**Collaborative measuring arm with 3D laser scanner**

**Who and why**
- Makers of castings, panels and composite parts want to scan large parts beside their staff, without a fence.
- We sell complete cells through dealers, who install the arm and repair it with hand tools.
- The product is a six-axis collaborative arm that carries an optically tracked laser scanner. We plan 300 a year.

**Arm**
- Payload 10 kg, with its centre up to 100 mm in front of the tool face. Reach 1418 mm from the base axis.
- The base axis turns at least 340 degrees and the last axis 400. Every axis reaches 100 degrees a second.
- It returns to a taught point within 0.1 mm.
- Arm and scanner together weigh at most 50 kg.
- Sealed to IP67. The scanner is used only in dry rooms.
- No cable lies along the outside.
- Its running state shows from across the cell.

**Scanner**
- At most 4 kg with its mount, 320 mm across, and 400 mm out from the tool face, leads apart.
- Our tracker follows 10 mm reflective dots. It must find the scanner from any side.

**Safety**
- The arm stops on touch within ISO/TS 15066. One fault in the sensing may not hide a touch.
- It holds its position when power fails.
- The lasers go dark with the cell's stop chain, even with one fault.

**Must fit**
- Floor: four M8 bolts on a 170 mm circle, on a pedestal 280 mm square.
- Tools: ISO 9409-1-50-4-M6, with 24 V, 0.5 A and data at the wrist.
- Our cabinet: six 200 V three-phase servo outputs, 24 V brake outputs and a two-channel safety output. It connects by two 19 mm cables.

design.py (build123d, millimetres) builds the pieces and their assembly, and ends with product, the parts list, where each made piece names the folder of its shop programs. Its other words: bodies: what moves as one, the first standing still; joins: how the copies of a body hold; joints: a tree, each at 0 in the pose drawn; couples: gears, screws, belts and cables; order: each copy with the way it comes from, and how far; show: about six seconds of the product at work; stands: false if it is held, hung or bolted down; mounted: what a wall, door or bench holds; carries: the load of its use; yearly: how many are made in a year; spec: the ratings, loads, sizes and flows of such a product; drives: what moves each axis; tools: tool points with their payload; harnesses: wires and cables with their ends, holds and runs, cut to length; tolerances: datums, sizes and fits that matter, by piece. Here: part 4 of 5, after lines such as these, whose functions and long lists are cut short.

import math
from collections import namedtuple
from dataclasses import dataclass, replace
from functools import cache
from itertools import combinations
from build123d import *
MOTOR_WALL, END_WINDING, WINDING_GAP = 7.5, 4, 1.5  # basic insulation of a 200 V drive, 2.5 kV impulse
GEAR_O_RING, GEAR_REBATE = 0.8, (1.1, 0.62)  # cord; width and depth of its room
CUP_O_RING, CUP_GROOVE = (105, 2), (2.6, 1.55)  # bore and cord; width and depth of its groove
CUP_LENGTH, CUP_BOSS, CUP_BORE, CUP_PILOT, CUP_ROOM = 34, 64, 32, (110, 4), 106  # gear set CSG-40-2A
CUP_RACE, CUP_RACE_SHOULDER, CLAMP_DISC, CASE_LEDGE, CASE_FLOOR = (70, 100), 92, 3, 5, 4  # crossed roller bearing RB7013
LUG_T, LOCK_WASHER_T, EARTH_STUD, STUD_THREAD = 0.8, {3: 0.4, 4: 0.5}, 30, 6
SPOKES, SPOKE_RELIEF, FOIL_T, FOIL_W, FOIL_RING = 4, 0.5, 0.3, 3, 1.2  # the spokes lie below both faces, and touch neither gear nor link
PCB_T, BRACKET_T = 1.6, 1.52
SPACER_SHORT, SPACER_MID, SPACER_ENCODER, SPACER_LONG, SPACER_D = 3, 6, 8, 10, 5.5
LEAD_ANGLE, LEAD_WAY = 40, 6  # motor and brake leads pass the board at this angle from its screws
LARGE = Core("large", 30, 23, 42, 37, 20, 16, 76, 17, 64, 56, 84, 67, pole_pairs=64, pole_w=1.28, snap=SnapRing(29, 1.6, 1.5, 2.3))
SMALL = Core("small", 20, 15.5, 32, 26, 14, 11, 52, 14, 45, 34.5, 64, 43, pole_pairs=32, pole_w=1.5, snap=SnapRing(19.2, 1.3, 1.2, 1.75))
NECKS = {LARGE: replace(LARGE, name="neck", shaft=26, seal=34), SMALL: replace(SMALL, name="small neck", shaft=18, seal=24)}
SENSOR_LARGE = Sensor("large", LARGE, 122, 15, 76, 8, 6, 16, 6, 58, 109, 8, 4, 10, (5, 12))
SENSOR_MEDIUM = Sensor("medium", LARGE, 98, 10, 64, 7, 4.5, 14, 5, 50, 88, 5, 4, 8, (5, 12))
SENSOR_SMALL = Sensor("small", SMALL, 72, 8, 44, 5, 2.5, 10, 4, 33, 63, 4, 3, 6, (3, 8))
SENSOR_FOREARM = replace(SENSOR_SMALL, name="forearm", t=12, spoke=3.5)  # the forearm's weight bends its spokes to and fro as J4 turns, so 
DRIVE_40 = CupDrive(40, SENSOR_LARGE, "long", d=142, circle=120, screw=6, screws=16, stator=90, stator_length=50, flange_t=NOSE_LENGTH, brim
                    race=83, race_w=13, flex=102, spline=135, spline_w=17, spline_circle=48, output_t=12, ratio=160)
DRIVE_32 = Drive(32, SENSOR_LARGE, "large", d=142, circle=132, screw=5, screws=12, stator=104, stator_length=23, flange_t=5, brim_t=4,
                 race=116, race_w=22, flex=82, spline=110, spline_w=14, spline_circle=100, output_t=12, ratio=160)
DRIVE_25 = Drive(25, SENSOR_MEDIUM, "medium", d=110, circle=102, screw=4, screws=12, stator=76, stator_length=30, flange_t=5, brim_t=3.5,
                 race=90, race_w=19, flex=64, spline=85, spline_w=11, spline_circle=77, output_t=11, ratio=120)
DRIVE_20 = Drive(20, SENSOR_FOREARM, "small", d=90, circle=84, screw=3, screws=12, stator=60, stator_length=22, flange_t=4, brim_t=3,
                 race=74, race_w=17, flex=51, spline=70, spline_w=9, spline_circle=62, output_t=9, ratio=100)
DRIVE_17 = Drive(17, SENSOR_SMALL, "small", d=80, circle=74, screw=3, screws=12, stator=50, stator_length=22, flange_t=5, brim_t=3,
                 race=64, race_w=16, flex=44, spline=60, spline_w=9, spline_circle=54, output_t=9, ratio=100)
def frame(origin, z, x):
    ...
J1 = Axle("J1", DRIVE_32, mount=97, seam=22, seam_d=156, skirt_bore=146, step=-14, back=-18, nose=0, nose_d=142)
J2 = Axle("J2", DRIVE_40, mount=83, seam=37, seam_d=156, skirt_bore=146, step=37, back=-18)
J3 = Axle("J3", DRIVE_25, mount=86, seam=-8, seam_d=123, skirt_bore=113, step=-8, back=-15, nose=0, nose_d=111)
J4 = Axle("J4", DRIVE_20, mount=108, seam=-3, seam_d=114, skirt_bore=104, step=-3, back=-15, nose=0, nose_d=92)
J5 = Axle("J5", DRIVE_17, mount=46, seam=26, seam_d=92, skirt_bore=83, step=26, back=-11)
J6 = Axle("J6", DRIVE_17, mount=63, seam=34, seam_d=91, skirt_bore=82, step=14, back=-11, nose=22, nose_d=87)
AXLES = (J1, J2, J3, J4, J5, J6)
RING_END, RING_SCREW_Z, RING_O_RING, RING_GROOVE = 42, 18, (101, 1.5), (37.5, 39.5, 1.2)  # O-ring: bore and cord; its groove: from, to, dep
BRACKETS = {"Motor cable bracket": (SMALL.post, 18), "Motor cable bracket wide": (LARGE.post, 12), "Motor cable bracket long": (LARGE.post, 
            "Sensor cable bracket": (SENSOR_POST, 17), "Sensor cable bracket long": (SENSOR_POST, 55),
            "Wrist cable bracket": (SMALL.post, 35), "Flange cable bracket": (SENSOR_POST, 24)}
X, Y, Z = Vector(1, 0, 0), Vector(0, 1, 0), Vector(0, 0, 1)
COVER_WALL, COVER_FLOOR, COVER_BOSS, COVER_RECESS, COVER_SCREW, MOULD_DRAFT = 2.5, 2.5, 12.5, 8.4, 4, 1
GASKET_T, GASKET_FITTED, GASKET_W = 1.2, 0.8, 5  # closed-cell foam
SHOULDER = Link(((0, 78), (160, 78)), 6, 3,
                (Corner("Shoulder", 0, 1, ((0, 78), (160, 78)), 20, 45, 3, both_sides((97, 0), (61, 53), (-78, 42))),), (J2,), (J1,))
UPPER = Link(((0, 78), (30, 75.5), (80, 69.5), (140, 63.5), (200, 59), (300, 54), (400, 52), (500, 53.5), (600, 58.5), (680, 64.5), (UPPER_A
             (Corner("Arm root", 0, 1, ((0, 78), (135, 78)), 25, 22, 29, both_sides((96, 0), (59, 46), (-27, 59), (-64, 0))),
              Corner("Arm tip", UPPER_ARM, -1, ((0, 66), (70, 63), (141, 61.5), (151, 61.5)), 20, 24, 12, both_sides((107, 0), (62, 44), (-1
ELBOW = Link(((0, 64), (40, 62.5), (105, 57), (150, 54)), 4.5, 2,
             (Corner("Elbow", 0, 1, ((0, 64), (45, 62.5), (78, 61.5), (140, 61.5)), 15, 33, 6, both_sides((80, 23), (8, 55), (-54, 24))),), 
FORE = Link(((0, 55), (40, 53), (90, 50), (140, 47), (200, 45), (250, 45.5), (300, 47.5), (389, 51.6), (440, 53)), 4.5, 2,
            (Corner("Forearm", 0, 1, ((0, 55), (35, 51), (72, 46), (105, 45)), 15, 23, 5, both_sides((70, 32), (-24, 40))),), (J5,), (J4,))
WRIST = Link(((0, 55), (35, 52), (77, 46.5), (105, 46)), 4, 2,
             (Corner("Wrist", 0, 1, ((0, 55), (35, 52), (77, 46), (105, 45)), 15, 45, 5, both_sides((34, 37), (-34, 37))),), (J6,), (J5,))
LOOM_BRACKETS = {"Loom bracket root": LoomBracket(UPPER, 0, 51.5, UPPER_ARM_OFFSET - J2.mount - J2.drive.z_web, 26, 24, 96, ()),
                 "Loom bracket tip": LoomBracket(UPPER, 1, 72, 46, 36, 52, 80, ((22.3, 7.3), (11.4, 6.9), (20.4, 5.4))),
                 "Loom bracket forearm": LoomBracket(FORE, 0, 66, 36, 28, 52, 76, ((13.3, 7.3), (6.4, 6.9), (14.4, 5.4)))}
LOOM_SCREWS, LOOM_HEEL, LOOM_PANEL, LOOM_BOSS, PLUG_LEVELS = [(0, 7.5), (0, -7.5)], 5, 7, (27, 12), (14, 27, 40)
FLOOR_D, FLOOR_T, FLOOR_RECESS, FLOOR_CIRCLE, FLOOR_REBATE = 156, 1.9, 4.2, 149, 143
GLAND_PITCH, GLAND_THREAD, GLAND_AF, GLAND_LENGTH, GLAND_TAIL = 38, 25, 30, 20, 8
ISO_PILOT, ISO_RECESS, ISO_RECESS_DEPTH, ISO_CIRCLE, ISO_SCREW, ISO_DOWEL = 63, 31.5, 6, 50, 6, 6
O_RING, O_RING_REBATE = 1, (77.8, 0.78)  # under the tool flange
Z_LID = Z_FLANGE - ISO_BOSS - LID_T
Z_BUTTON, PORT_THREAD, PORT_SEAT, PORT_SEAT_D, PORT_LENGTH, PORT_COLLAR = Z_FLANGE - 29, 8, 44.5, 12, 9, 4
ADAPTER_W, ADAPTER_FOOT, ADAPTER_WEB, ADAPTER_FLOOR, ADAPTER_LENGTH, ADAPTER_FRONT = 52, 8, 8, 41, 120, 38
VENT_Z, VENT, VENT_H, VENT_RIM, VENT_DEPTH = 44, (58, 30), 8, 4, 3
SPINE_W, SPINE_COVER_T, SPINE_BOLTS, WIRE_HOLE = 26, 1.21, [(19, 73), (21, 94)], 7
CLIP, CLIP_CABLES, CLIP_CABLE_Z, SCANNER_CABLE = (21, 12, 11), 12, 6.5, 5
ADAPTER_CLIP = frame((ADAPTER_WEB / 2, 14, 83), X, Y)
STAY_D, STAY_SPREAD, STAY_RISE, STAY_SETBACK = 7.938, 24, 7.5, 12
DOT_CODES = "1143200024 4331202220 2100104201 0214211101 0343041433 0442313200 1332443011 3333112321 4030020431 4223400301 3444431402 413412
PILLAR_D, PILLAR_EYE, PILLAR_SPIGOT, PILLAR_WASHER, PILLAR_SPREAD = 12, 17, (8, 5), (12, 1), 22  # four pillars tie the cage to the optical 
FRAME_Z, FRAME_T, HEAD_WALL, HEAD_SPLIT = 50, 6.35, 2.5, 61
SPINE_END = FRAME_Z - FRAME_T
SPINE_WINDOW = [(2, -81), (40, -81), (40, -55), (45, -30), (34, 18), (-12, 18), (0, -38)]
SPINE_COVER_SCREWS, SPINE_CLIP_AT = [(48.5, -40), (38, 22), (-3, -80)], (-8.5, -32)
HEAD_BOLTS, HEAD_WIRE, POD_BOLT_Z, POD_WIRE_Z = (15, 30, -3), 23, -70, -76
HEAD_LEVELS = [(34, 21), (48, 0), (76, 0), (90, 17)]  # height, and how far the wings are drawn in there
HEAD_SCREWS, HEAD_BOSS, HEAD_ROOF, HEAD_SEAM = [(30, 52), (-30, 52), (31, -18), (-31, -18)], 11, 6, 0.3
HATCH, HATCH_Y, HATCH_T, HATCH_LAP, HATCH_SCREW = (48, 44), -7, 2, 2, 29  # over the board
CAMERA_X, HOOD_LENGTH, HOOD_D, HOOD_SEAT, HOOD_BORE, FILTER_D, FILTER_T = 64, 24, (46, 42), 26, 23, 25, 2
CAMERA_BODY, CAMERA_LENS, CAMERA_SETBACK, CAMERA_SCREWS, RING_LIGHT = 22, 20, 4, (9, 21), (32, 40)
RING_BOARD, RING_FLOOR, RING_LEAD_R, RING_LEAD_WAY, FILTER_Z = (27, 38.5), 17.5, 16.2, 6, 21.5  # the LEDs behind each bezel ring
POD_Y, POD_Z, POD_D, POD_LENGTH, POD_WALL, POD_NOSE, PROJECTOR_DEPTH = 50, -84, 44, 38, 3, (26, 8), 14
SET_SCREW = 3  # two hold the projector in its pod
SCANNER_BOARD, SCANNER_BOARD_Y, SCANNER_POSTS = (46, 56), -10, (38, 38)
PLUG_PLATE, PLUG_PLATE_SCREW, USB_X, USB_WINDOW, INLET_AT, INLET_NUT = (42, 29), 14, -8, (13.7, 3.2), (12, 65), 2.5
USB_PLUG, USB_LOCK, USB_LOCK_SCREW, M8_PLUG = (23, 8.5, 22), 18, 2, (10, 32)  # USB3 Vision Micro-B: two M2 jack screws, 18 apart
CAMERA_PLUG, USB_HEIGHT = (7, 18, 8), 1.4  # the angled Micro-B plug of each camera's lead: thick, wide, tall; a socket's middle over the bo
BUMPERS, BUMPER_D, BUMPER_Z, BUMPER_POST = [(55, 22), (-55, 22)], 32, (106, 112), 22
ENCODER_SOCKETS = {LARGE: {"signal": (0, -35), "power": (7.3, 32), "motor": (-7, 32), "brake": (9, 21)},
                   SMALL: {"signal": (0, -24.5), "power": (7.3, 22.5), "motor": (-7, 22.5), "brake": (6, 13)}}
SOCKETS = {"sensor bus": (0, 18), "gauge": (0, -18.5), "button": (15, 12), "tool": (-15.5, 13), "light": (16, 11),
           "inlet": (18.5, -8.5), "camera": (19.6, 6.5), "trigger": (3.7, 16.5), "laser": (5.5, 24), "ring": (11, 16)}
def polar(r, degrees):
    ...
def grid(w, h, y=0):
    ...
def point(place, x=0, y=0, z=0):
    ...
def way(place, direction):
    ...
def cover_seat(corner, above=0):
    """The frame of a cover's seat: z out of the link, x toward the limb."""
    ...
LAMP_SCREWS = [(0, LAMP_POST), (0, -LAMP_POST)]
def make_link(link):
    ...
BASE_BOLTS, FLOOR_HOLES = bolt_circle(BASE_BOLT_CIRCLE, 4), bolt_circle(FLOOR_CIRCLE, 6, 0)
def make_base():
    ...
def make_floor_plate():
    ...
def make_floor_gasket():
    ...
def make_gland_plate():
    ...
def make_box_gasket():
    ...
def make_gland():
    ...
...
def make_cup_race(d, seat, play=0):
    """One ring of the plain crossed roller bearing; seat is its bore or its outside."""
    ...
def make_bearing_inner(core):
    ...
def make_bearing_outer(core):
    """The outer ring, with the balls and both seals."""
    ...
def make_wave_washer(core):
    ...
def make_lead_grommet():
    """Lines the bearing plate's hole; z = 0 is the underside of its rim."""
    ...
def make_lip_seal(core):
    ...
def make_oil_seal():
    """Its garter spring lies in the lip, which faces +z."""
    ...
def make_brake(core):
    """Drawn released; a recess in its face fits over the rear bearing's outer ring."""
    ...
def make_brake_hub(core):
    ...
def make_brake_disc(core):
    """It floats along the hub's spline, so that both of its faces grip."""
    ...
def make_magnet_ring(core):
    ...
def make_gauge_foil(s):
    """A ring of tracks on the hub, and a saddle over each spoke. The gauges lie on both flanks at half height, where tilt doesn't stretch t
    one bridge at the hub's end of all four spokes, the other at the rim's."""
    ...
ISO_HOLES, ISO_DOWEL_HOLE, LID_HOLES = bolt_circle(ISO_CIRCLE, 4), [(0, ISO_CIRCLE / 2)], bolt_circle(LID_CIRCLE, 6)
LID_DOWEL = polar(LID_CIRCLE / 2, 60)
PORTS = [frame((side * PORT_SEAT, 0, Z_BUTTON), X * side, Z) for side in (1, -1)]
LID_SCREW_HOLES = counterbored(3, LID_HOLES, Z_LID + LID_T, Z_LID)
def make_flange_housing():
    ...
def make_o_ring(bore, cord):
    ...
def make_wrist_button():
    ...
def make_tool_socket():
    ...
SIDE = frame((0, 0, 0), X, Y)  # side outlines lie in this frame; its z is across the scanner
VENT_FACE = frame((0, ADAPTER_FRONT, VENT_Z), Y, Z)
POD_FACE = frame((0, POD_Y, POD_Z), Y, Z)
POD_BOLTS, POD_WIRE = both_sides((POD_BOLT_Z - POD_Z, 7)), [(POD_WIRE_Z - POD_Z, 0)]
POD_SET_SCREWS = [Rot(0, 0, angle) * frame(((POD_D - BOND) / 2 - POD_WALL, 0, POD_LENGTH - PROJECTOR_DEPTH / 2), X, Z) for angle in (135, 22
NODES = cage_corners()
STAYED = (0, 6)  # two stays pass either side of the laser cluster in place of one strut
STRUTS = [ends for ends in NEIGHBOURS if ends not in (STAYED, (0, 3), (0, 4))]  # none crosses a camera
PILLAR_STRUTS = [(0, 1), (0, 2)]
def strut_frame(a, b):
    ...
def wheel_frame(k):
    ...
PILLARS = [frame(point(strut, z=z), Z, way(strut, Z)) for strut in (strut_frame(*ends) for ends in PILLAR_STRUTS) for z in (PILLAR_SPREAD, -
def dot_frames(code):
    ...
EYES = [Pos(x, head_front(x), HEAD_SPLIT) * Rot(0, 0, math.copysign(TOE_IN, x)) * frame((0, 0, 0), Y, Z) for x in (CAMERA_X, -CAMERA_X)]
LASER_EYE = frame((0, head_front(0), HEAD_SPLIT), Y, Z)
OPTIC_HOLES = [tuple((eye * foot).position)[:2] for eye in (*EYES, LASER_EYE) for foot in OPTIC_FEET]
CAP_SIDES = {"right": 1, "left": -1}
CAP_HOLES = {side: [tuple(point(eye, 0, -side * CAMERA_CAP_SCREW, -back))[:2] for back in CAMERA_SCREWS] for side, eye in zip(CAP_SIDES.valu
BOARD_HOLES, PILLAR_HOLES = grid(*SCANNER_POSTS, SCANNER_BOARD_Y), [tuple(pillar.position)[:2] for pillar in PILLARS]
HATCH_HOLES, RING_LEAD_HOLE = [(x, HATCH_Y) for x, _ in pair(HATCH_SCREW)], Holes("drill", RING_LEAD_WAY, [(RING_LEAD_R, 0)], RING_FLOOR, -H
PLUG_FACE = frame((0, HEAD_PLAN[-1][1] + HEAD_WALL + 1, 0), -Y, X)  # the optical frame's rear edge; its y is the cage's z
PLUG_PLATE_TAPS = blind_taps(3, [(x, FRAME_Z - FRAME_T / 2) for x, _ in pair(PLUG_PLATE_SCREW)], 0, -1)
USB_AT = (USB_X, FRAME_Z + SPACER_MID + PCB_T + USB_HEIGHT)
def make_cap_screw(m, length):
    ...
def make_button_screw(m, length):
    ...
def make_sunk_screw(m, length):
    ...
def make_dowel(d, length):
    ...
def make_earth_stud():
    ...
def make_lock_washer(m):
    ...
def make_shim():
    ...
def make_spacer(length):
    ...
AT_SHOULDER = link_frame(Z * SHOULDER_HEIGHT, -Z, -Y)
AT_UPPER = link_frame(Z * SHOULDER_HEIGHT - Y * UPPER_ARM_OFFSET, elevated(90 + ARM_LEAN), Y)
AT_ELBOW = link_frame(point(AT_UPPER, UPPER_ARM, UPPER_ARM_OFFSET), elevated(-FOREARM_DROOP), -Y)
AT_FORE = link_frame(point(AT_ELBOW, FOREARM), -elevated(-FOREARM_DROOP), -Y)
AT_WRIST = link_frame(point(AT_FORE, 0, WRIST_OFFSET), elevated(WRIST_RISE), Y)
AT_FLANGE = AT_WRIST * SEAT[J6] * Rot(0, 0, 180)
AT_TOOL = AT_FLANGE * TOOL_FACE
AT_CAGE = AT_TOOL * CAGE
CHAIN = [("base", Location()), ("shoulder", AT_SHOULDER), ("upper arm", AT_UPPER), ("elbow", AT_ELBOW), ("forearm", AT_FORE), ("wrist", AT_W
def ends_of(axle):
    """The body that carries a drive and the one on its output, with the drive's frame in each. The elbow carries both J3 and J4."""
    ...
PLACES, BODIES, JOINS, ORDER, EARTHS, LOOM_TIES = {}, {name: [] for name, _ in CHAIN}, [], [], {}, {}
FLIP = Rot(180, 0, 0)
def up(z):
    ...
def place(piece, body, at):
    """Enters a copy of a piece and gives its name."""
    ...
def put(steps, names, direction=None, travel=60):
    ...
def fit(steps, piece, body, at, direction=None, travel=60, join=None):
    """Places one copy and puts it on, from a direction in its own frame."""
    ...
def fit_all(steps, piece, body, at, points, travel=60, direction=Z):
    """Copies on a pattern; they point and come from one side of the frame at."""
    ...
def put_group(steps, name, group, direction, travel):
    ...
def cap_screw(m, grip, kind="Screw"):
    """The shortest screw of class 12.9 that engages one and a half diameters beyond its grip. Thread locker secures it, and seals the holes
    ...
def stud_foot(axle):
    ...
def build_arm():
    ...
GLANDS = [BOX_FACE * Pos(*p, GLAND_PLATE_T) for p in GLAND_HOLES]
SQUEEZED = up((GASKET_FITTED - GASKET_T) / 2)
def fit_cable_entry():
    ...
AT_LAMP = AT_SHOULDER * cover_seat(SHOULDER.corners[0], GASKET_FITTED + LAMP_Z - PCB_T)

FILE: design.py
def close_arm():
    """Floor plate, covers and tool flange, once the harness is in."""
    fit(ORDER, "Floor gasket", "base", up(FLOOR_RECESS) * SQUEEZED, -Z)
    floor = up(FLOOR_RECESS - FLOOR_T)
    fit(ORDER, "Floor plate", "base", floor, -Z)
    fit_all(ORDER, "Button screw M3x8", "base", floor, FLOOR_HOLES, direction=-Z)
    for link, (body, at) in zip((SHOULDER, UPPER, ELBOW, FORE, WRIST), CHAIN[1:]):
        for corner in link.corners:
            seat = at * cover_seat(corner, GASKET_FITTED)
            fit(ORDER, f"{corner.name} gasket", body, at * cover_seat(corner) * SQUEEZED, Z, 90)
            steps = []
            cover = fit(steps, f"{corner.name} cover", body, seat)
            JOINS.extend([limiter, cover, "press"] for limiter in fit_all(steps, "Limiter", body, seat, corner.screws, 90))
            if link is SHOULDER:
                fit(steps, "Light lens", body, seat, Z, 40, (cover, "glue"))
                fit(steps, "Light board", body, AT_LAMP, -Z, 90)
                fit_all(steps, "Tapping screw 9.5", body, AT_LAMP, LAMP_SCREWS, 90, -Z)
            put_group(ORDER, f"{corner.name.lower()} cover", steps, way(seat, Z), 90)
            fit_all(ORDER, "Button screw M4x10", body, seat * up(COVER_FLOOR), corner.screws, 90)
    fit(ORDER, "Dowel 3x8", "flange", AT_FLANGE * Pos(*LID_DOWEL, Z_LID - 5), Z, 20, ("Flange housing-1", "press"))
    fit(ORDER, "O-ring", "flange", AT_FLANGE * up(Z_LID - O_RING_REBATE[1] / 2), Z)
    fit(ORDER, "Tool flange", "flange", AT_FLANGE, Z)
    fit_all(ORDER, "Screw M3x8", "flange", AT_FLANGE * up(LID_SCREW_HOLES[1].end), LID_HOLES)


AT_SCANNER_BOARD = AT_CAGE * Pos(0, SCANNER_BOARD_Y, FRAME_Z + SPACER_MID)
AT_CAMERA_PLUGS = [AT_SCANNER_BOARD * frame((side * SCANNER_BOARD[0] / 2, SOCKETS["camera"][1], PCB_T + USB_HEIGHT), X * side, -Z * side) for side in (1, -1)]
AT_INLET, AT_USB = (AT_CAGE * PLUG_FACE * Pos(*at, BRACKET_T) for at in (INLET_AT, USB_AT))
CLIPS = [AT_CAGE * SIDE * Pos(*SPINE_CLIP_AT, SPINE_W / 2 + SPINE_COVER_T) * Rot(0, 0, 15), AT_TOOL * ADAPTER_CLIP]


def build_camera_cap(name, eye):
    steps, body = [], "flange"
    cap = fit(steps, f"Camera cap {name}", body, AT_CAGE)
    hood = fit(steps, "Camera hood", body, eye, Z, 40, (cap, "glue"))
    fit(steps, "Ring board", body, eye * up(RING_FLOOR), Z, 20, (hood, "glue"))
    baffle = fit(steps, "Lens baffle", body, eye, Z, 20, (hood, "glue"))
    fit(steps, "Filter", body, eye * up(FILTER_Z), Z, 20, (baffle, "glue"))
    fit(steps, "Bezel ring", body, eye * up(HOOD_LENGTH - FILTER_T), Z, 20, (hood, "glue"))
    return steps


def build_head():
    """Spine, optical frame, shells and projector pod."""
    steps, optics, body = [], [], "flange"
    fit(optics, "Optical frame", body, AT_CAGE * up(SPINE_END))
    for piece, eye in (*(("Camera", eye) for eye in EYES), ("Laser cluster", LASER_EYE)):
        fit(optics, piece, body, AT_CAGE * eye, X)
    fit_all(optics, "Screw M3x10", body, AT_CAGE * up(SPINE_END), OPTIC_HOLES, direction=-Z)
    fit(optics, "Head tray", body, AT_CAGE, -Z)
    fit(steps, "Spine", body, AT_TOOL)
    put_group(steps, "optics", optics, way(AT_CAGE, Z), 60)
    fit_all(steps, "Screw M4x12", body, AT_CAGE * up(FRAME_Z), grid(*HEAD_BOLTS))
    fit_all(steps, f"Spacer {SPACER_MID}", body, AT_CAGE * up(FRAME_Z), BOARD_HOLES)
    plugged = []
    board = fit(plugged, "Scanner board", body, AT_SCANNER_BOARD)
    for at in AT_CAMERA_PLUGS:  # a bead of silicone on the board's edge secures each against shaking
        fit(plugged, "Camera plug", body, at, Z, 10, (board, "glue"))
    put_group(steps, "board with camera leads", plugged, way(AT_CAGE, Z), 60)
    fit_all(steps, "Screw M3x12", body, AT_SCANNER_BOARD * up(PCB_T), grid(*SCANNER_POSTS))
    panel = []
    fit(panel, "Plug plate", body, AT_CAGE * PLUG_FACE)
    fit(panel, "Supply socket", body, AT_INLET, Z, 20)
    fit(panel, "Socket nut", body, AT_INLET * up(-BRACKET_T - INLET_NUT), -Z, 20)
    put_group(steps, "plug plate", panel, way(AT_INLET, Z), 30)
    fit_all(steps, "Button screw M3x6", body, AT_CAGE * PLUG_FACE * up(BRACKET_T), PLUG_PLATE_TAPS.points)
    fit(steps, "Pod", body, AT_CAGE * POD_FACE, Z)
    fit_all(steps, "Screw M3x10", body, AT_CAGE * POD_FACE * up(POD_WALL), POD_BOLTS)
    fit(steps, "Projector", body, AT_CAGE * POD_FACE * up(POD_LENGTH), Z, 40)
    for tip in POD_SET_SCREWS:
        fit(steps, "Set screw", body, AT_CAGE * POD_FACE * tip * up(SET_SCREW), Z, 20)
    for side, z in ((1, SPINE_W / 2), (-1, -SPINE_W / 2 - SPINE_COVER_T)):
        fit(steps, "Spine cover", body, AT_CAGE * SIDE * up(z), Z * side, 90)
        fit_all(steps, "Button screw M3x6", body, AT_CAGE * SIDE * up(side * (SPINE_W / 2 + SPINE_COVER_T)), SPINE_COVER_SCREWS + [SPINE_CLIP_AT] * (side < 0), 90, Z * side)
    cover = fit(steps, "Head cover", body, AT_CAGE, Z)
    fit_all(steps, "Tapping screw 25", body, AT_CAGE * up(HEAD_LEVELS[0][0]), HEAD_SCREWS, direction=-Z)
    for (name, side), eye in zip(CAP_SIDES.items(), EYES):
        put_group(steps, f"{name} cap", build_camera_cap(name, AT_CAGE * eye), way(AT_CAGE * eye, Z), 40)
        fit_all(steps, "Button screw M3x16", body, AT_CAGE * up(HEAD_LEVELS[0][0]), CAP_HOLES[side], direction=-Z)
    fit(steps, "Head hatch", body, AT_CAGE, Z)
    fit_all(steps, "Tapping screw 9.5", body, AT_CAGE * up(HEAD_LEVELS[-1][0] + HATCH_T), HATCH_HOLES)
    for at in BUMPERS:
        fit(steps, "Bumper", body, AT_CAGE * Pos(at), Z, 20, (cover, "glue"))
    return steps


def build_scanner():
    """The cage is bonded round the head in a jig: each wheel is set on the struts that reach it, and takes the next ones. Only screws join it to the head."""
    steps, body = build_head(), "flange"
    struts = {ends: place("Strut", body, AT_CAGE * strut_frame(*ends)) for ends in STRUTS}
    stays = [place("Stay", body, AT_CAGE * strut_frame(*STAYED) * Pos(STAY_RISE, side * STAY_SPREAD, 0)) for side in (1, -1)]
    pillars = [fit(steps, "Cage pillar", body, AT_CAGE * pillar, Z, 70) for pillar in PILLARS]
    fit_all(steps, "Pillar washer", body, AT_CAGE * up(SPINE_END), PILLAR_HOLES, 30, -Z)
    fit_all(steps, "Screw M4x12", body, AT_CAGE * up(SPINE_END - PILLAR_WASHER[1]), PILLAR_HOLES, 30, -Z)
    for k, ends in enumerate(PILLAR_STRUTS):
        put(steps, [struts[ends]], way(AT_CAGE * strut_frame(*ends), Z), 100)
        JOINS.extend([struts[ends], pillar, "glue"] for pillar in pillars[2 * k:2 * k + 2])
    for k in range(len(NODES)):
        at, dotted = AT_CAGE * wheel_frame(k), []
        wheel = fit(dotted, "Target wheel", body, at)
        for dot in dot_frames(DOT_CODES[k]):
            fit(dotted, "Target dot", body, at * dot, Z, 10, (wheel, "glue"))
        put_group(steps, f"target {k + 1}", dotted, way(at, Z), 50)
        for ends, name in (*struts.items(), *((STAYED, stay) for stay in stays)):
            if k in ends:
                JOINS.append([name, wheel, "glue"])
            if k == (ends[1] - 1 if ends is STAYED else ends[0]) and ends not in PILLAR_STRUTS:
                strut = AT_CAGE * strut_frame(*ends)
                steps.append({"put": [name], "path": [way(strut, Z) * 35, way(strut, X) * 70]})
    return steps


def fit_scanner():
    steps = []
    adapter = fit(steps, "Adapter", "flange", AT_TOOL)
    fit(steps, "Dowel 6x12", "flange", AT_TOOL * Pos(*ISO_DOWEL_HOLE[0], -5.5), -Z, 20, (adapter, "press"))
    fit(steps, "Adapter pad", "flange", AT_TOOL * VENT_FACE * up(VENT_H - VENT_DEPTH), Z, 20, (adapter, "glue"))
    put_group(ORDER, "adapter", steps, way(AT_TOOL, Z), 30)
    fit_all(ORDER, cap_screw(ISO_SCREW, ADAPTER_FLOOR), "flange", AT_TOOL * up(ADAPTER_FLOOR), ISO_HOLES, 140)
    ORDER.append({"group": "scanner", "steps": build_scanner()})
    ORDER.append({"put": ["@scanner"], "path": [way(AT_TOOL, (0, 2.6, 19)), way(AT_TOOL, (0, 40, 100))]})
    fit_all(ORDER, "Screw M5x16", "flange", AT_TOOL * SIDE * up(-SPINE_W / 2), SPINE_BOLTS, direction=-Z)
    fit(ORDER, "USB plug", "flange", AT_USB, Z, 20)
    fit(ORDER, "Supply plug", "flange", AT_INLET * up(PORT_COLLAR), Z, 20)
    for clip in CLIPS:
        fit(ORDER, "Cable clip", "flange", clip, Z, 40)
        fit(ORDER, "Button screw M3x16", "flange", clip * up(CLIP[2]), Z, 40)


DRIVE_PARTS = build_arm()
fit_cable_entry()
close_arm()
fit_scanner()


# ================================================================ wiring
# Free lengths at each axis: the three units' own leads, the harness through the sleeve, and its four branches
Lengths = namedtuple("Lengths", "stator brake gauge through motor encoder sensor earth")
FREE = {J1: Lengths(92, 44, 42, 169, 72, 72, 42, 100), J2: Lengths(90, 44, 42, 296, 52, 65, 78, 60), J3: Lengths(88, 44, 36, 234, 60, 75, 78, 66),
        J4: Lengths(82, 38, 30, 189, 40, 47, 78, 36), J5: Lengths(82, 38, 30, 150, 40, 45, 44, 38), J6: Lengths(82, 38, 36, 175, 54, 62, 52, 46)}
FREE_IN = {"base": 58, "shoulder": 133, "arm root": 178, "upper arm": 421, "elbow": 76, "forearm": 192, "wrist": 70}
FREE_AT_PAIRS = {"base": (106, 92), "upper arm": (73, 97), "forearm": (72, 104)}  # before and behind them
FREE_AT_EARTH = {"supply": 95, "arm": 80, "upper arm": 75}
FREE_AT_LIGHT, FREE_AT_PORTS = 130, 30
FREE_IN_HEAD = {"Camera": 66, "Trigger": 95, "Inlet": 28, "Ring": 115, "Laser": 36, "Projector": 120, "Spine": 100}
FREE_LOOP, FREE_BETWEEN_CLIPS, FREE_TAIL = 367, 115, 31
# Only fine-stranded robot wire takes the twist: single wires bear 2000 degrees a metre each way or more, the thin screened pairs 1500
WIRE, PAIR = "PTFE flex 600 V", {"kind": "2x0.05 screened twisted pair, PTFE robot cable", "d": 1.3}
PAIR_CORES = [("A", "white", 0.05), ("B", "blue", 0.05), ("SCREEN", "grey", 0)]
SUPPLY, BATTERY = [("+24V", "red", 0.9), ("GND", "black", 0.9)], ("VBAT", "yellow", 0.001)
PHASE_WIRE = {DRIVE_40: ("AWG22", 3.7), DRIVE_32: ("AWG22", 2.8), DRIVE_25: ("AWG24", 2.2), DRIVE_20: ("AWG26", 1.1), DRIVE_17: ("AWG26", 0.8)}
PHASES = [("U", "brown", 1, 2), ("V", "black", 2, 1), ("W", "grey", 5, 4)]  # net, colour, pin in the harness's plug and in the motor's
BRAKE_WIRES, BRAKE_AMPS = [("BK+", "orange", 4, 1), ("BK-", "violet", 8, 2)], 0.5
EARTH_WIRE = "AWG18"  # 0.08 ohm from the base to J6
LUG_SINGLE, LUG_DOUBLE = 1, 2.5  # DIN 46234 barrels: 0.5 to 1 mm2 for the one wire at each end of the trunk; 1.5 to 2.5 for the two at each lug between, and for the supply's AWG14
# The harness parts in the base and in both long links, at three plug pairs that can't be swapped
PLUG_PAIRS = {"motors": "Micro-Fit", "brakes": "Nano-Fit", "signals": "DF11"}
PANELS = {"upper arm": "Loom bracket tip", "forearm": "Loom bracket forearm"}
PARTINGS = {"base": [frame((0, y, 44), X, Z) for y in (-48, -60, 54)],
            **{body: [PLACES[piece][0] * frame((LOOM_PANEL - 1, 0, level), -X, Y) for level in PLUG_LEVELS] for body, piece in PANELS.items()}}


class Harness:
    def __init__(self, name, after):
        self.entry = {"name": name, "after": after, "ends": {}, "holds": {}, "runs": [], "wires": [], "cables": []}
        HARNESSES.append(self.entry)

    def plug(self, name, board, ref, **more):
        self.entry["ends"][name] = {"board": board, "ref": ref, **more}
        return name

    def lead(self, name, unit, at, count, pitch=1.1, by="lead"):
        """Wires that leave a unit along the z axis of at, side by side in a square."""
        row = math.ceil(math.sqrt(count))
        pins = {str(k + 1): point(at, pitch * (k % row - (row - 1) / 2), pitch * (k // row - (count - 1) // row / 2)) for k in range(count)}
        self.entry["ends"][name] = {"on": unit, "by": by, "at": point(at), "out": way(at, Z), "pins": pins}
        return name

    def lug(self, name, on, at, out, m, barrel):
        """A ring lug on the face at, whose wire leaves toward the angle out."""
        self.entry["ends"][name] = {"on": on, "by": f"ring M{m}", "mm2": barrel, "at": point(at), "out": way(at, polar(1, out)), "row": way(at, Z)}
        return name

    def hold(self, name, at, **by):
        self.entry["holds"][name] = {**by, "at": point(at), "along": way(at, Z)}
        return name

    def run(self, start, length, end, *points, **more):
        self.entry["runs"].append({"via": [start, length, *points, end], **more})

    def wire(self, net, start, end, colour, amps, size="AWG26"):
        self.entry["wires"].append([net, "{}.{}".format(*start), "{}.{}".format(*end), f"{size} {WIRE} {colour}", amps])

    def pair(self, nets, start, end):
        """A screened pair on three pins in a row. nets: their name, with {0} for the core."""
        cores = [[nets.format(core), str(start[1] + k), str(end[1] + k), colour, amps] for k, (core, colour, amps) in enumerate(PAIR_CORES)]
        self.entry["cables"].append({**PAIR, "from": start[0], "to": end[0], "cores": cores})


class Loom:
    """Harnesses that plug into each other in a row. A wire may run from any end to a later one: it takes the next free pin of each plug pair on its way."""

    def __init__(self, *stages):
        self.stages, self.taken = stages, {}

    def owner(self, end):
        return next((k, h) for k, stage in enumerate(self.stages) for h in stage if end in h.entry["ends"] or end in h.entry["holds"])

    def next_pin(self, end, count=1):
        self.taken[end] = self.taken.get(end, 0) + count
        return end, self.taken[end] - count + 1

    def part(self, body, before, behind, points={}):
        """Leads three sockets out of the holds before a parting, and their plugs into the hold behind it."""
        for kind, at, start in zip(PLUG_PAIRS, PARTINGS[body], before):
            socket, plug, (_, near), (_, far) = f"{body} {kind} socket", f"{body} {kind} plug", self.owner(start), self.owner(behind)
            held = {"on": f"{PANELS[body]}-1"} if body in PANELS else {"body": body}
            near.entry["ends"][socket] = {**held, "at": point(at), "out": way(at, -Z), "row": way(at, X), "mates": f"{far.entry['name']}.{plug}", "fitted_in_place": True}
            far.entry["ends"][plug] = {**near.entry["ends"][socket], "out": way(at, Z), "mates": f"{near.entry['name']}.{socket}"}
            near.run(start, FREE_AT_PAIRS[body][0], socket, *points.get(socket, ()))
            far.run(plug, FREE_AT_PAIRS[body][1], behind, *points.get(plug, ()))

    def stretches(self, kind, start, end, count=1):
        for body in list(PARTINGS)[self.owner(start[0])[0]:self.owner(end[0])[0]]:
            (socket, pin), plug = self.next_pin(f"{body} {kind} socket", count), f"{body} {kind} plug"
            for half in (socket, plug):
                self.owner(half)[1].entry["ends"][half]["by"] = f"{PLUG_PAIRS[kind]} 2x{math.ceil(self.taken[socket] / 2)}"
            yield self.owner(socket)[1], start, (socket, pin)
            start = plug, pin
        yield self.owner(end[0])[1], start, end

    def wire(self, kind, net, start, end, *what):
        for h, a, b in self.stretches(kind, start, end):
            h.wire(net if b == end else net.partition(">")[0], a, b, *what)

    def pair(self, nets, start, end):
        for h, a, b in self.stretches("signals", start, end, len(PAIR_CORES)):
            h.pair(nets if b == end else nets.partition(">")[0], a, b)


HARNESSES = []


def pigtail(name, after, unit, at, board, ref, length, wires, *points, size="AWG26", pitch=1.1, pins=None, threaded=False, **cover):
    """A unit's own leads, with a plug for the board beside it. wires: net, colour and amps. Leads that are threaded through a hole get their housing afterwards."""
    h = Harness(f"{name} leads", after)
    start, end = h.lead(name, unit, at, len(wires), pitch), h.plug("plug", board, ref, fitted_in_place=threaded)
    h.run(start, length, end, *points, **cover)
    for pin, (net, colour, amps) in enumerate(wires, 1):
        h.wire(net, (start, pin), (end, pins[pin - 1] if pins else pin), colour, amps, size)
    return h


def behind_board(axle, x, y, height):
    """A point over an encoder board, in the board's own x and y."""
    return point(ends_of(axle).seat, x, -y, axle.drive.z_board - PCB_T - height)


def wire_drive(axle, parts):
    d, c, (_, seat, _, hub), (size, amps) = axle.drive, axle.drive.core, ends_of(axle), PHASE_WIRE[axle.drive]
    (x, y), (sx, sy) = d.lead, ENCODER_SOCKETS[c]["motor"]
    pigtail(f"{axle.name} stator", parts["motor bracket"], parts["stator"], seat * Pos(x, y, d.z_wall + WINDING_GAP) * FLIP, parts["encoder"], "J3", FREE[axle].stator,
            [(net, colour, amps) for net, colour, _, _ in PHASES], behind_board(axle, x, -y, 2), behind_board(axle, (x + sx) / 2, (sy - y) / 2, 26),
            size=size, pitch=1.3, pins=[pin for *_, pin in PHASES], threaded=True, cover="sleeve")
    (x, y), (sx, sy) = polar(c.lead_circle / 2, LEAD_ANGLE), ENCODER_SOCKETS[c]["brake"]
    pigtail(f"{axle.name} brake", parts["motor bracket"], parts["brake"], seat * Pos(x, -y, d.z_back) * FLIP, parts["encoder"], "J4", FREE[axle].brake,
            [(net, colour, BRAKE_AMPS) for net, colour, _, _ in BRAKE_WIRES], behind_board(axle, (x + sx) / 2, (y + sy) / 2, 15))
    pigtail(f"{axle.name} gauge", parts["sensor board"], parts["foil"], hub * Pos(*polar(d.sensor.hub / 2 + GAUGE_LEAD, GAUGE_LEAD_ANGLE), d.z_link + FOIL_T),
            parts["sensor board"], "J2", FREE[axle].gauge,
            [wire for k in (1, 2) for wire in ((f"+5V_{k}", "red", 0.01), ("GND", "black", 0.01), (f"S{k}+", "blue", 0.001), (f"S{k}-", "white", 0.001))],
            size="AWG30", pitch=0.8)


def lay_drive(h, axle, parts, branches_from=None):
    """The harness is tied at both ends of the drive's sleeve, and twists on the axis between. Plugs beyond the sleeve get their housings after threading."""
    free, output_first = FREE[axle], axle in (J1, J5)
    back, front = (h.hold(f"{axle.name} {side}", parts[side][1], tie=parts[side][0]) for side in ("back", "front"))
    h.run(back, free.through, front, *(point(parts[side][1], z=-30) for side in ("back", "front")))
    over_tip = [point(parts["front"][1], 0, y, z) for y, z in ((2, 10), (10, 15), (18, 8))] * (axle is not J6)
    h.run(front, free.sensor, h.plug(f"{axle.name} sensor", parts["sensor board"], "J1", fitted_in_place=not output_first), *over_tip)
    for name, ref, length in (("motor", "J2", free.motor), ("encoder", "J1", free.encoder)):
        h.run(branches_from or back, length, h.plug(f"{axle.name} {name}", parts["encoder"], ref, fitted_in_place=output_first))
    earth = h.lug(f"{axle.name} earth", parts["stud"], stud_foot(axle) * up(EARTH_STUD), 250, 3, LUG_SINGLE if axle is J6 else LUG_DOUBLE)
    h.run(branches_from or back, free.earth, earth)


def lay_arm():
    """The two floor cables, and three sections of two drives each. The elbow's is threaded, tied and plugged on the bench, before the forearm covers J4's sensor."""
    last = "Signal cable-1"
    floor = [Harness(f"Floor {name}", last) for name in ("power", "signal")]
    shoulder, elbow, wrist = Harness("Shoulder", last), Harness("Elbow", DRIVE_PARTS[J4]["front"][0]), Harness("Wrist", last)
    loom = Loom(floor, [shoulder], [elbow], [wrist])
    counts = len(PHASES + BRAKE_WIRES) * len(AXLES) + 1, len(SUPPLY) + 1 + len(PAIR_CORES) * (len(AXLES) + 1)
    power, signal = (h.lead(name, f"{name.title()} cable-1", gland * up(-GLAND_TAIL / 2) * FLIP, count, 1.5) for h, name, gland, count in zip(floor, ("power", "signal"), GLANDS, counts))
    entry = shoulder.hold("entry", frame((42, 0, 14), (-1, 0, -0.2), Y))
    for axle, h in zip(AXLES, (shoulder, shoulder, elbow, elbow, wrist, wrist)):
        lay_drive(h, axle, DRIVE_PARTS[axle], entry if axle is J1 else None)
    for name, h, start, out in (("supply", floor[0], power, 220), ("arm", shoulder, entry, 15), ("upper arm", shoulder, "J2 front", -90)):
        h.run(start, FREE_AT_EARTH[name], h.lug(f"{name} earth", *EARTHS[name], out, 4, LUG_SINGLE if name == "arm" else LUG_DOUBLE))
    root, tip, waist = (h.hold(f"wall {k}", at, tie=sleeve, after=after)
                        for k, (h, (sleeve, at), after) in enumerate(zip((shoulder, shoulder, elbow), LOOM_TIES.values(), (last, last, "Sunk screw M3x8-1")), 1))
    shoulder.run(entry, FREE_IN["base"], "J1 back", Vector(14, 0, 9))
    shoulder.run("J1 front", FREE_IN["shoulder"], "J2 back", point(AT_SHOULDER, 45, -20), point(AT_SHOULDER, 30, -54), point(AT_SHOULDER, 10, -66))
    shoulder.run("J2 back", FREE_AT_LIGHT, shoulder.plug("light", "Light board-1", "J1"), point(AT_SHOULDER, 5, -56, -20), point(AT_SHOULDER, -12, -35, -35))
    shoulder.run("J2 front", FREE_IN["arm root"], root, point(AT_UPPER, 3, -36), point(AT_UPPER, 30, -45), point(AT_UPPER, 105, -5), cover="braid")
    shoulder.run(root, FREE_IN["upper arm"], tip, cover="braid")
    elbow.run("J3 back", FREE_IN["elbow"], "J4 back", point(AT_ELBOW, 2, -34), point(AT_ELBOW, 12, -40), point(AT_ELBOW, 24, -28))
    elbow.run("J4 front", FREE_IN["forearm"], waist, cover="braid")
    wrist.run("J5 front", FREE_IN["wrist"], "J6 back", point(AT_WRIST, -24, 12))
    round_motor = {f"base {kind} {half}": [Vector(x, side * 37, z)] for kind, side in zip(PLUG_PAIRS, (-1, -1, 1)) for half, x, z in (("socket", -31, 46), ("plug", 42, 30))}
    loom.part("base", (power, power, signal), entry, round_motor)
    loom.part("upper arm", 3 * [tip], "J3 front")
    loom.part("forearm", 3 * [waist], "J5 back", {f"forearm {kind} plug": [point(AT_FORE, 25, -38)] for kind in PLUG_PAIRS})
    return loom

def wire_arm():
    loom = lay_arm()
    for axle in AXLES:
        name, (size, amps) = axle.name, PHASE_WIRE[axle.drive]
        for kind, wires, rating in (("motors", PHASES, (amps, size)), ("brakes", BRAKE_WIRES, (BRAKE_AMPS,))):
            for net, colour, pin, _ in wires:
                loom.wire(kind, f"{name}_{net}>{net}", loom.next_pin("power"), (f"{name} motor", pin), colour, *rating)
        loom.pair(name + "_ENC_{0}>ENC_{0}", loom.next_pin("signal", len(PAIR_CORES)), (f"{name} encoder", 4))
    boards = [f"{axle.name} {board}" for axle in AXLES for board in ("encoder", "sensor")[::-1 if axle is J3 else 1]]
    boards.insert(2, "light")
    encoders = [board for board in boards if board.endswith("encoder")]

    def chain(nodes, pin, count=1):
        """From the signal cable through each node: in at this pin, and out at its fellow in the plug's second half."""
        return zip([loom.next_pin("signal", count), *((node, pin + (6 if node in encoders else 5)) for node in nodes)], ((node, pin) for node in nodes))

    for pin, (nodes, (net, colour, amps)) in enumerate(zip((boards, boards, encoders), (*SUPPLY, BATTERY)), 1):
        for start, end in chain(nodes, pin):
            loom.wire("signals", net, start, end, colour, amps)
    for start, end in chain([board for board in boards if board not in encoders], 3, len(PAIR_CORES)):
        loom.pair("BUS_{0}", start, end)
    lugs = [(f"{name} earth", 1) for name in ("arm", "J1", "J2", "upper arm", "J3", "J4", "J5", "J6")]
    for start, end in zip(lugs, lugs[1:]):
        loom.wire("motors", "PE", start, end, "green-yellow", 0, EARTH_WIRE)
    loom.wire("motors", "PE", loom.next_pin("power"), ("supply earth", 1), "green-yellow", 0, "AWG14")


def wire_flange():
    inner = up(-PORT_LENGTH) * FLIP
    pigtail("Button", "Tool socket-1", "Wrist button-1", AT_FLANGE * PORTS[0] * inner, "Tool board-1", "J3", FREE_AT_PORTS,
            [("BUTTON", "yellow", 0.01), ("GND", "black", 0.01)], size="AWG28", threaded=True)
    # The M8 socket's pins 1 to 4, as in IEC 60947-5-2: the supply on 1 and 3, the signals on 2 and 4
    pigtail("Socket", "Tool socket-1", "Tool socket-1", AT_FLANGE * PORTS[1] * inner, "Tool board-1", "J4", FREE_AT_PORTS,
            [("+24V_TOOL", "brown", 0.5), ("TOOL_A", "white", 0.05), ("GND", "blue", 0.5), ("TOOL_B", "black", 0.05)], size="AWG28", pins=(1, 3, 2, 4), threaded=True)


SCANNER_LOOP = [(-10, -135, 98), (14, -176, 98), (42, -135, 72), (42, -62, 30)]  # in the cage's frame
# Both scanner cables end at the adapter; in a cell they go on, strapped along the arm


def trigger_nets(k):
    """The common trigger, and the camera's output line."""
    return ["TRIGGER", "GND", f"LINE{k}"]


# The M8 socket's pins 1 to 4: net, colour, amps. The two enable lines come from a safety output of the cabinet's stop chain
INLET_WIRES = [("+24V", "brown", 0.3), ("ENABLE1", "white", 0.001), ("GND", "blue", 0.3), ("ENABLE2", "black", 0.001)]


def wire_scanner():
    board, rear, supply = "Scanner board-1", up(-CAMERA_SETBACK - CAMERA_BODY) * FLIP, [("+5V_LASER", "red", 0.3), ("GND", "black", 0.3)]
    for k, (eye, side) in enumerate(zip(EYES, CAP_SIDES), 1):
        h = Harness(f"Camera {k} lead", "Projector-1")
        at = AT_CAMERA_PLUGS[k - 1]
        h.entry["ends"]["plug"] = {"on": board, "drawn": f"Camera plug-{k}", "by": "micro USB", "keyed": f"label: {side}",
                                   "at": point(at, 0, CAMERA_PLUG[1] / 2, CAMERA_PLUG[2] / 2), "out": way(at, Y)}
        h.run(h.lead("camera", f"Camera-{k}", AT_CAGE * eye * rear, 1), FREE_IN_HEAD["Camera"], "plug")
        h.entry["cables"].append({"kind": "USB 3 cable, micro-coaxial, with a screened angled plug", "d": 2.8, "from": "camera", "to": "plug", "amps": 0.3})
        h = pigtail(f"Trigger {k}", "Projector-1", f"Camera-{k}", AT_CAGE * eye * rear * Pos(6, 0), board, f"J{8 + k}", FREE_IN_HEAD["Trigger"],
                    [(net, colour, 0.01) for net, colour in zip(trigger_nets(k), ("yellow", "black", "white"))], size="AWG28")
        h.entry["ends"]["plug"]["keyed"] = f"label: {side}"
        h = Harness(f"Ring light {k} lead", f"@{side} cap")
        h.run(h.plug("ring", f"Ring board-{k}", "J1", out=way(AT_CAGE * eye, -Z)), FREE_IN_HEAD["Ring"], h.plug("plug", board, f"J{6 + k}"), point(AT_CAGE * eye, RING_LEAD_R, 0, -10))
        for pin, (net, colour) in enumerate((("VIN", "red"), ("RING", "black")), 1):
            h.wire(net, ("ring", pin), ("plug", pin), colour, 0.02, "AWG28")
    pigtail("Laser", "Projector-1", "Laser cluster-1", AT_CAGE * LASER_EYE * rear, board, "J5", FREE_IN_HEAD["Laser"], [*supply, ("FIRE1", "yellow", 0.01)], size="AWG28")
    low, high = (Vector(0, *corner) for corner in SPINE_WINDOW[3:5])
    h = pigtail("Projector", "Projector-1", "Projector-1", AT_CAGE * POD_FACE * Pos(*POD_WIRE[0], POD_LENGTH - PROJECTOR_DEPTH) * FLIP, board, "J6",
                FREE_IN_HEAD["Projector"], [*supply, ("FIRE2", "yellow", 0.01)], point(AT_CAGE, 0, 34, POD_WIRE_Z), "spine", FREE_IN_HEAD["Spine"],
                *(point(AT_CAGE, 0, HEAD_WIRE, z) for z in (15, HEAD_SPLIT)), size="AWG28", threaded=True)
    h.hold("spine", AT_CAGE * frame((low + high) / 2 - Y * 1.3, high - low, X), by="glue", on="Spine-1")
    pigtail("Inlet", "Projector-1", "Supply socket-1", AT_INLET * up(-PORT_LENGTH) * FLIP, board, "J1", FREE_IN_HEAD["Inlet"], INLET_WIRES, size="AWG28", pins=(1, 3, 2, 4))
    cores = [[net, str(pin), str(pin), colour, amps] for pin, (net, colour, amps) in enumerate(INLET_WIRES, 1)]
    usb = {"on": board, "drawn": "USB plug-1", "by": "micro USB", "at": point(AT_USB, z=USB_PLUG[2] + 8)}
    inlet = {"on": "Supply socket-1", "drawn": "Supply plug-1", "by": "M8 4", "at": point(AT_INLET, z=PORT_COLLAR + M8_PLUG[1])}
    for side, name, end, cable in ((-1, "USB", usb, {"kind": "USB 3 cable", "amps": 0.1}), (1, "Supply", inlet, {"kind": "4x0.25 cable", "cores": cores})):
        h, plug = Harness(f"Scanner {name}", "Cable clip-2"), name
        bores = [clip * frame((side * CLIP_CABLES / 2, 0, CLIP_CABLE_Z), -Y, X) for clip in CLIPS]
        h.entry["ends"][plug] = {**end, "out": way(AT_CAGE, -Y)}
        upper, lower = (h.hold(f"{name} clip {k}", at, by=f"Cable clip-{k}") for k, at in enumerate(bores, 1))
        h.entry["ends"]["cell"] = {"by": "open", "body": "flange", "at": point(bores[1], 0, 12, 27), "out": way(bores[1], (0, -0.8, -0.6))}
        h.run(plug, FREE_LOOP, upper, *(point(AT_CAGE, x, y + 3 * side, z - 3 * side) for x, y, z in SCANNER_LOOP))
        h.run(upper, FREE_BETWEEN_CLIPS, lower, point(AT_TOOL, 19, 24 + 4 * side, ADAPTER_LENGTH))
        h.run(lower, FREE_TAIL, "cell")
        h.entry["cables"].append({**cable, "d": SCANNER_CABLE, "from": plug, "to": "cell"})


for wired in DRIVE_PARTS.items():
    wire_drive(*wired)
wire_arm()
wire_flange()
wire_scanner()


# ================================================================ assembly
def copies(name, piece):
    return [at * piece for at in PLACES[name]]


if __name__ == "__main__":
    assembly = Compound(children=[
        *copies("Base", make_base()),  # Base
        *copies("Dowel 3x8", make_dowel(3, 8)),  # Dowel 3x8
        *copies("Motor housing 32", make_motor_housing(DRIVE_32)),  # Motor housing 32
        *copies("Lip seal large", make_lip_seal(LARGE)),  # Lip seal large
        *copies("Stator 32", make_stator(DRIVE_32)),  # Stator 32
        *copies("Rotor shaft large", make_rotor_shaft(DRIVE_32)),  # Rotor shaft large
        *copies("Rotor 32", make_rotor(DRIVE_32)),  # Rotor 32
        *copies("Bearing inner large", make_bearing_inner(LARGE)),  # Bearing inner large
        *copies("Bearing outer large", make_bearing_outer(LARGE)),  # Bearing outer large
        *copies("Wave washer large", make_wave_washer(LARGE)),  # Wave washer large
        *copies("Bearing plate 32", make_bearing_plate(DRIVE_32)),  # Bearing plate 32
        *copies("Lead grommet", make_lead_grommet()),  # Lead grommet
        *copies("Earth stud", make_earth_stud()),  # Earth stud
        *copies("Screw M3x12", make_cap_screw(3, 12)),  # Screw M3x12
        *copies("Brake large", make_brake(LARGE)),  # Brake large
        *copies("Brake disc large", make_brake_disc(LARGE)),  # Brake disc large
        *copies("Brake hub large", make_brake_hub(LARGE)),  # Brake hub large
        *copies("Snap ring large", make_snap_ring(LARGE)),  # Snap ring large
        *copies("Button screw M3x25", make_button_screw(3, 25)),  # Button screw M3x25
        *copies("Magnet ring large", make_magnet_ring(LARGE)),  # Magnet ring large
        *copies("Magnet hub large", make_magnet_hub(LARGE)),  # Magnet hub large
        *copies("Shim", make_shim()),  # Shim
        *copies("Spacer 8", make_spacer(8)),  # Spacer 8
        *copies("Spacer 6", make_spacer(6)),  # Spacer 6
        *copies("Encoder board large", make_encoder_board(LARGE)),  # Encoder board large
        *copies("Spacer 3", make_spacer(3)),  # Spacer 3
        *copies("Motor cable bracket", make_cable_bracket(*BRACKETS["Motor cable bracket"])),  # Motor cable bracket
        *copies("Motor cable bracket wide", make_cable_bracket(*BRACKETS["Motor cable bracket wide"])),  # Motor cable bracket wide
        *copies("Motor cable bracket long", make_cable_bracket(*BRACKETS["Motor cable bracket long"])),  # Motor cable bracket long
        *copies("Finger sleeve", make_finger_sleeve()),  # Finger sleeve
        *copies("Lock washer", make_lock_washer(3)),  # Lock washer
        *copies("Lock washer M4", make_lock_washer(4)),  # Lock washer M4
        *copies("Screw M4x8", make_cap_screw(4, 8)),  # Screw M4x8
        *copies("Screw M3x6", make_cap_screw(3, 6)),  # Screw M3x6
        *copies("Wave generator 32", make_wave_generator(DRIVE_32)),  # Wave generator 32
        *copies("Flexspline 32", make_flexspline(DRIVE_32)),  # Flexspline 32
        *copies("Outer race 32", make_outer_race(DRIVE_32)),  # Outer race 32
        *copies("Inner race 32", make_inner_race(DRIVE_32)),  # Inner race 32
        *copies("Circular spline 32", make_circular_spline(DRIVE_32)),  # Circular spline 32
        *copies("O-ring 121x0.8", make_o_ring(DRIVE_32.brim_bore, GEAR_O_RING)),  # O-ring 121x0.8
        *copies("O-ring 85x0.8", make_o_ring(DRIVE_32.spline_bore, GEAR_O_RING)),  # O-ring 85x0.8
        *copies("Output flange 32", make_output_flange(DRIVE_32)),  # Output flange 32
        *copies("Screw M5x30", make_cap_screw(5, 30)),  # Screw M5x30
        *copies("Screw M5x40", make_cap_screw(5, 40)),  # Screw M5x40
        *copies("Cable sleeve large", make_cable_sleeve(DRIVE_32)),  # Cable sleeve large
        *copies("Torque sensor large", make_torque_sensor(SENSOR_LARGE)),  # Torque sensor large
        *copies("Screw M8x20", make_cap_screw(8, 20)),  # Screw M8x20
        *copies("Dowel 4x12", make_dowel(4, 12)),  # Dowel 4x12
        *copies("Dowel 5x12", make_dowel(5, 12)),  # Dowel 5x12
        *copies("Gauge foil large", make_gauge_foil(SENSOR_LARGE)),  # Gauge foil large
        *copies("Sensor cable bracket", make_cable_bracket(*BRACKETS["Sensor cable bracket"])),  # Sensor cable bracket
        *copies("Sensor cable bracket long", make_cable_bracket(*BRACKETS["Sensor cable bracket long"])),  # Sensor cable bracket long
        *copies("Sensor board", make_sensor_board()),  # Sensor board
        *copies("J1 ring", make_ring(J1)),  # J1 ring
        *copies("Shoulder housing", make_link(SHOULDER)),  # Shoulder housing
        *copies("Gap seal 156", make_gap_seal(J1)),  # Gap seal 156
        *copies("Screw M8x25", make_cap_screw(8, 25)),  # Screw M8x25
        *copies("Motor housing 40", make_motor_housing(DRIVE_40)),  # Motor housing 40
        *copies("Stator 40", make_stator(DRIVE_40)),  # Stator 40
        *copies("Rotor shaft long", make_rotor_shaft(DRIVE_40)),  # Rotor shaft long
        *copies("Rotor 40", make_rotor(DRIVE_40)),  # Rotor 40
        *copies("Bearing plate 40", make_bearing_plate(DRIVE_40)),  # Bearing plate 40
        *copies("Wave generator 40", make_wave_generator(DRIVE_40)),  # Wave generator 40
        *copies("Output flange 40", make_cup_flange(DRIVE_40)),  # Output flange 40
        *copies("Lip seal neck", make_lip_seal(NECKS[LARGE])),  # Lip seal neck
        *copies("Lip seal small neck", make_lip_seal(NECKS[SMALL])),  # Lip seal small neck
        *copies("Outer race 40", make_cup_race(DRIVE_40, CUP_RACE[1], 0.1)),  # Outer race 40
        *copies("Inner race 40", make_cup_race(DRIVE_40, CUP_RACE[0])),  # Inner race 40
        *copies("Bearing cap", make_bearing_cap(DRIVE_40)),  # Bearing cap
        *copies("Oil seal", make_oil_seal()),  # Oil seal
        *copies("Gear case", make_gear_case(DRIVE_40)),  # Gear case
        *copies("Clamp disc", make_clamp_disc(DRIVE_40)),  # Clamp disc
        *copies("Flexspline 40", make_cup(DRIVE_40)),  # Flexspline 40
        *copies("Clamp ring", make_clamp_ring(DRIVE_40)),  # Clamp ring
        *copies("Screw M10x30", make_cap_screw(10, 30)),  # Screw M10x30
        *copies("O-ring 105x2", make_o_ring(*CUP_O_RING)),  # O-ring 105x2
        *copies("O-ring 110x0.8", make_o_ring(CUP_PILOT[0], GEAR_O_RING)),  # O-ring 110x0.8
        *copies("O-ring 100x0.8", make_o_ring(CUP_RACE[1], GEAR_O_RING)),  # O-ring 100x0.8
        *copies("Circular spline 40", make_cup_spline(DRIVE_40)),  # Circular spline 40
        *copies("Screw M6x80", make_cap_screw(6, 80)),  # Screw M6x80
        *copies("Cable sleeve long", make_cable_sleeve(DRIVE_40)),  # Cable sleeve long
        *copies("Upper arm", make_link(UPPER)),  # Upper arm
        *copies("Gap seal 123", make_gap_seal(J3)),  # Gap seal 123
        *copies("Loom bracket root", make_loom_bracket(LOOM_BRACKETS["Loom bracket root"])),  # Loom bracket root
        *copies("Loom bracket tip", make_loom_bracket(LOOM_BRACKETS["Loom bracket tip"])),  # Loom bracket tip
        *copies("Loom bracket forearm", make_loom_bracket(LOOM_BRACKETS["Loom bracket forearm"])),  # Loom bracket forearm
        *copies("Elbow housing", make_link(ELBOW)),  # Elbow housing
        *copies("Motor housing 25", make_motor_housing(DRIVE_25)),  # Motor housing 25
        *copies("Stator 25", make_stator(DRIVE_25)),  # Stator 25
        *copies("Rotor shaft medium", make_rotor_shaft(DRIVE_25)),  # Rotor shaft medium
        *copies("Rotor 25", make_rotor(DRIVE_25)),  # Rotor 25
        *copies("Bearing plate 25", make_bearing_plate(DRIVE_25)),  # Bearing plate 25
        *copies("Brake medium", make_brake(LARGE)),  # Brake medium
        *copies("Brake disc medium", make_brake_disc(LARGE)),  # Brake disc medium
        *copies("Brake hub medium", make_brake_hub(LARGE)),  # Brake hub medium
        *copies("Wave generator 25", make_wave_generator(DRIVE_25)),  # Wave generator 25
        *copies("Flexspline 25", make_flexspline(DRIVE_25)),  # Flexspline 25
        *copies("Outer race 25", make_outer_race(DRIVE_25)),  # Outer race 25
        *copies("Inner race 25", make_inner_race(DRIVE_25)),  # Inner race 25
        *copies("Circular spline 25", make_circular_spline(DRIVE_25)),  # Circular spline 25
        *copies("O-ring 93x0.8", make_o_ring(DRIVE_25.brim_bore, GEAR_O_RING)),  # O-ring 93x0.8
        *copies("O-ring 67x0.8", make_o_ring(DRIVE_25.spline_bore, GEAR_O_RING)),  # O-ring 67x0.8
        *copies("Output flange 25", make_output_flange(DRIVE_25)),  # Output flange 25
        *copies("Screw M4x25", make_cap_screw(4, 25)),  # Screw M4x25
        *copies("Screw M4x35", make_cap_screw(4, 35)),  # Screw M4x35
        *copies("Cable sleeve medium", make_cable_sleeve(DRIVE_25)),  # Cable sleeve medium
        *copies("Torque sensor medium", make_torque_sensor(SENSOR_MEDIUM)),  # Torque sensor medium
        *copies("Screw M5x16", make_cap_screw(5, 16)),  # Screw M5x16
        *copies("Gauge foil medium", make_gauge_foil(SENSOR_MEDIUM)),  # Gauge foil medium
        *copies("Motor housing 20", make_motor_housing(DRIVE_20)),  # Motor housing 20
        *copies("Lip seal small", make_lip_seal(SMALL)),  # Lip seal small
        *copies("Stator 20", make_stator(DRIVE_20)),  # Stator 20
        *copies("Rotor shaft small", make_rotor_shaft(DRIVE_17)),  # Rotor shaft small
        *copies("Rotor 20", make_rotor(DRIVE_20)),  # Rotor 20
        *copies("Bearing inner small", make_bearing_inner(SMALL)),  # Bearing inner small
        *copies("Bearing outer small", make_bearing_outer(SMALL)),  # Bearing outer small
        *copies("Wave washer small", make_wave_washer(SMALL)),  # Wave washer small
        *copies("Bearing plate 20", make_bearing_plate(DRIVE_20)),  # Bearing plate 20
        *copies("Brake small", make_brake(SMALL)),  # Brake small
        *copies("Brake disc small", make_brake_disc(SMALL)),  # Brake disc small
        *copies("Brake hub small", make_brake_hub(SMALL)),  # Brake hub small
        *copies("Snap ring small", make_snap_ring(SMALL)),  # Snap ring small
        *copies("Button screw M3x20", make_button_screw(3, 20)),  # Button screw M3x20
        *copies("Magnet ring small", make_magnet_ring(SMALL)),  # Magnet ring small
        *copies("Magnet hub small", make_magnet_hub(SMALL)),  # Magnet hub small
        *copies("Encoder board small", make_encoder_board(SMALL)),  # Encoder board small
        *copies("Wave generator 20", make_wave_generator(DRIVE_20)),  # Wave generator 20
        *copies("Flexspline 20", make_flexspline(DRIVE_20)),  # Flexspline 20
        *copies("Outer race 20", make_outer_race(DRIVE_20)),  # Outer race 20
        *copies("Inner race 20", make_inner_race(DRIVE_20)),  # Inner race 20
        *copies("Circular spline 20", make_circular_spline(DRIVE_20)),  # Circular spline 20
        *copies("O-ring 77x0.8", make_o_ring(DRIVE_20.brim_bore, GEAR_O_RING)),  # O-ring 77x0.8
        *copies("O-ring 54x0.8", make_o_ring(DRIVE_20.spline_bore, GEAR_O_RING)),  # O-ring 54x0.8
        *copies("Output flange 20", make_output_flange(DRIVE_20)),  # Output flange 20
        *copies("Screw M3x20", make_cap_screw(3, 20)),  # Screw M3x20
        *copies("Screw M3x30", make_cap_screw(3, 30)),  # Screw M3x30
        *copies("Cable sleeve small", make_cable_sleeve(DRIVE_17)),  # Cable sleeve small
        *copies("Torque sensor forearm", make_torque_sensor(SENSOR_FOREARM)),  # Torque sensor forearm
        *copies("Gauge foil forearm", make_gauge_foil(SENSOR_FOREARM)),  # Gauge foil forearm
        *copies("Screw M4x16", make_cap_screw(4, 16)),  # Screw M4x16
        *copies("Torque sensor small", make_torque_sensor(SENSOR_SMALL)),  # Torque sensor small
        *copies("Screw M4x12", make_cap_screw(4, 12)),  # Screw M4x12
        *copies("Gauge foil small", make_gauge_foil(SENSOR_SMALL)),  # Gauge foil small
        *copies("J4 ring", make_sliding_ring()),  # J4 ring
        *copies("Forearm", make_link(FORE)),  # Forearm
        *copies("Forearm hub", make_forearm_hub()),  # Forearm hub
        *copies("O-ring 101x1.5", make_o_ring(*RING_O_RING)),  # O-ring 101x1.5
        *copies("Sunk screw M4x12", make_sunk_screw(4, 12)),  # Sunk screw M4x12
        *copies("Sunk screw M3x8", make_sunk_screw(3, 8)),  # Sunk screw M3x8
        *copies("Gap seal 114", make_gap_seal(J4)),  # Gap seal 114
        *copies("Motor housing 17", make_motor_housing(DRIVE_17)),  # Motor housing 17
        *copies("Stator 17", make_stator(DRIVE_17)),  # Stator 17
        *copies("Rotor 17", make_rotor(DRIVE_17)),  # Rotor 17
        *copies("Bearing plate 17", make_bearing_plate(DRIVE_17)),  # Bearing plate 17
        *copies("Wave generator 17", make_wave_generator(DRIVE_17)),  # Wave generator 17
        *copies("Flexspline 17", make_flexspline(DRIVE_17)),  # Flexspline 17
        *copies("Outer race 17", make_outer_race(DRIVE_17)),  # Outer race 17
        *copies("Inner race 17", make_inner_race(DRIVE_17)),  # Inner race 17
        *copies("Circular spline 17", make_circular_spline(DRIVE_17)),  # Circular spline 17
        *copies("O-ring 47x0.8", make_o_ring(DRIVE_17.spline_bore, GEAR_O_RING)),  # O-ring 47x0.8
        *copies("Output flange 17", make_output_flange(DRIVE_17)),  # Output flange 17
        *copies("Wrist housing", make_link(WRIST)),  # Wrist housing
        *copies("Gap seal 92", make_gap_seal(J5)),  # Gap seal 92
        *copies("J6 ring", make_ring(J6)),  # J6 ring
        *copies("Wrist cable bracket", make_cable_bracket(*BRACKETS["Wrist cable bracket"])),  # Wrist cable bracket
        *copies("Flange cable bracket", make_cable_bracket(*BRACKETS["Flange cable bracket"])),  # Flange cable bracket
        *copies("Flange housing", make_flange_housing()),  # Flange housing
        *copies("Gap seal 91", make_gap_seal(J6)),  # Gap seal 91
        *copies("Spacer 10", make_spacer(10)),  # Spacer 10
        *copies("Tool board", make_tool_board()),  # Tool board
        *copies("Wrist button", make_wrist_button()),  # Wrist button
        *copies("Tool socket", make_tool_socket()),  # Tool socket
        *copies("Box gasket", make_box_gasket()),  # Box gasket
        *copies("Gland plate", make_gland_plate()),  # Gland plate
        *copies("Button screw M4x12", make_button_screw(4, 12)),  # Button screw M4x12
        *copies("Gland", make_gland()),  # Gland
        *copies("Power cable", make_robot_cable()),  # Power cable
        *copies("Signal cable", make_robot_cable()),  # Signal cable
        *copies("Floor gasket", make_floor_gasket()),  # Floor gasket
        *copies("Floor plate", make_floor_plate()),  # Floor plate
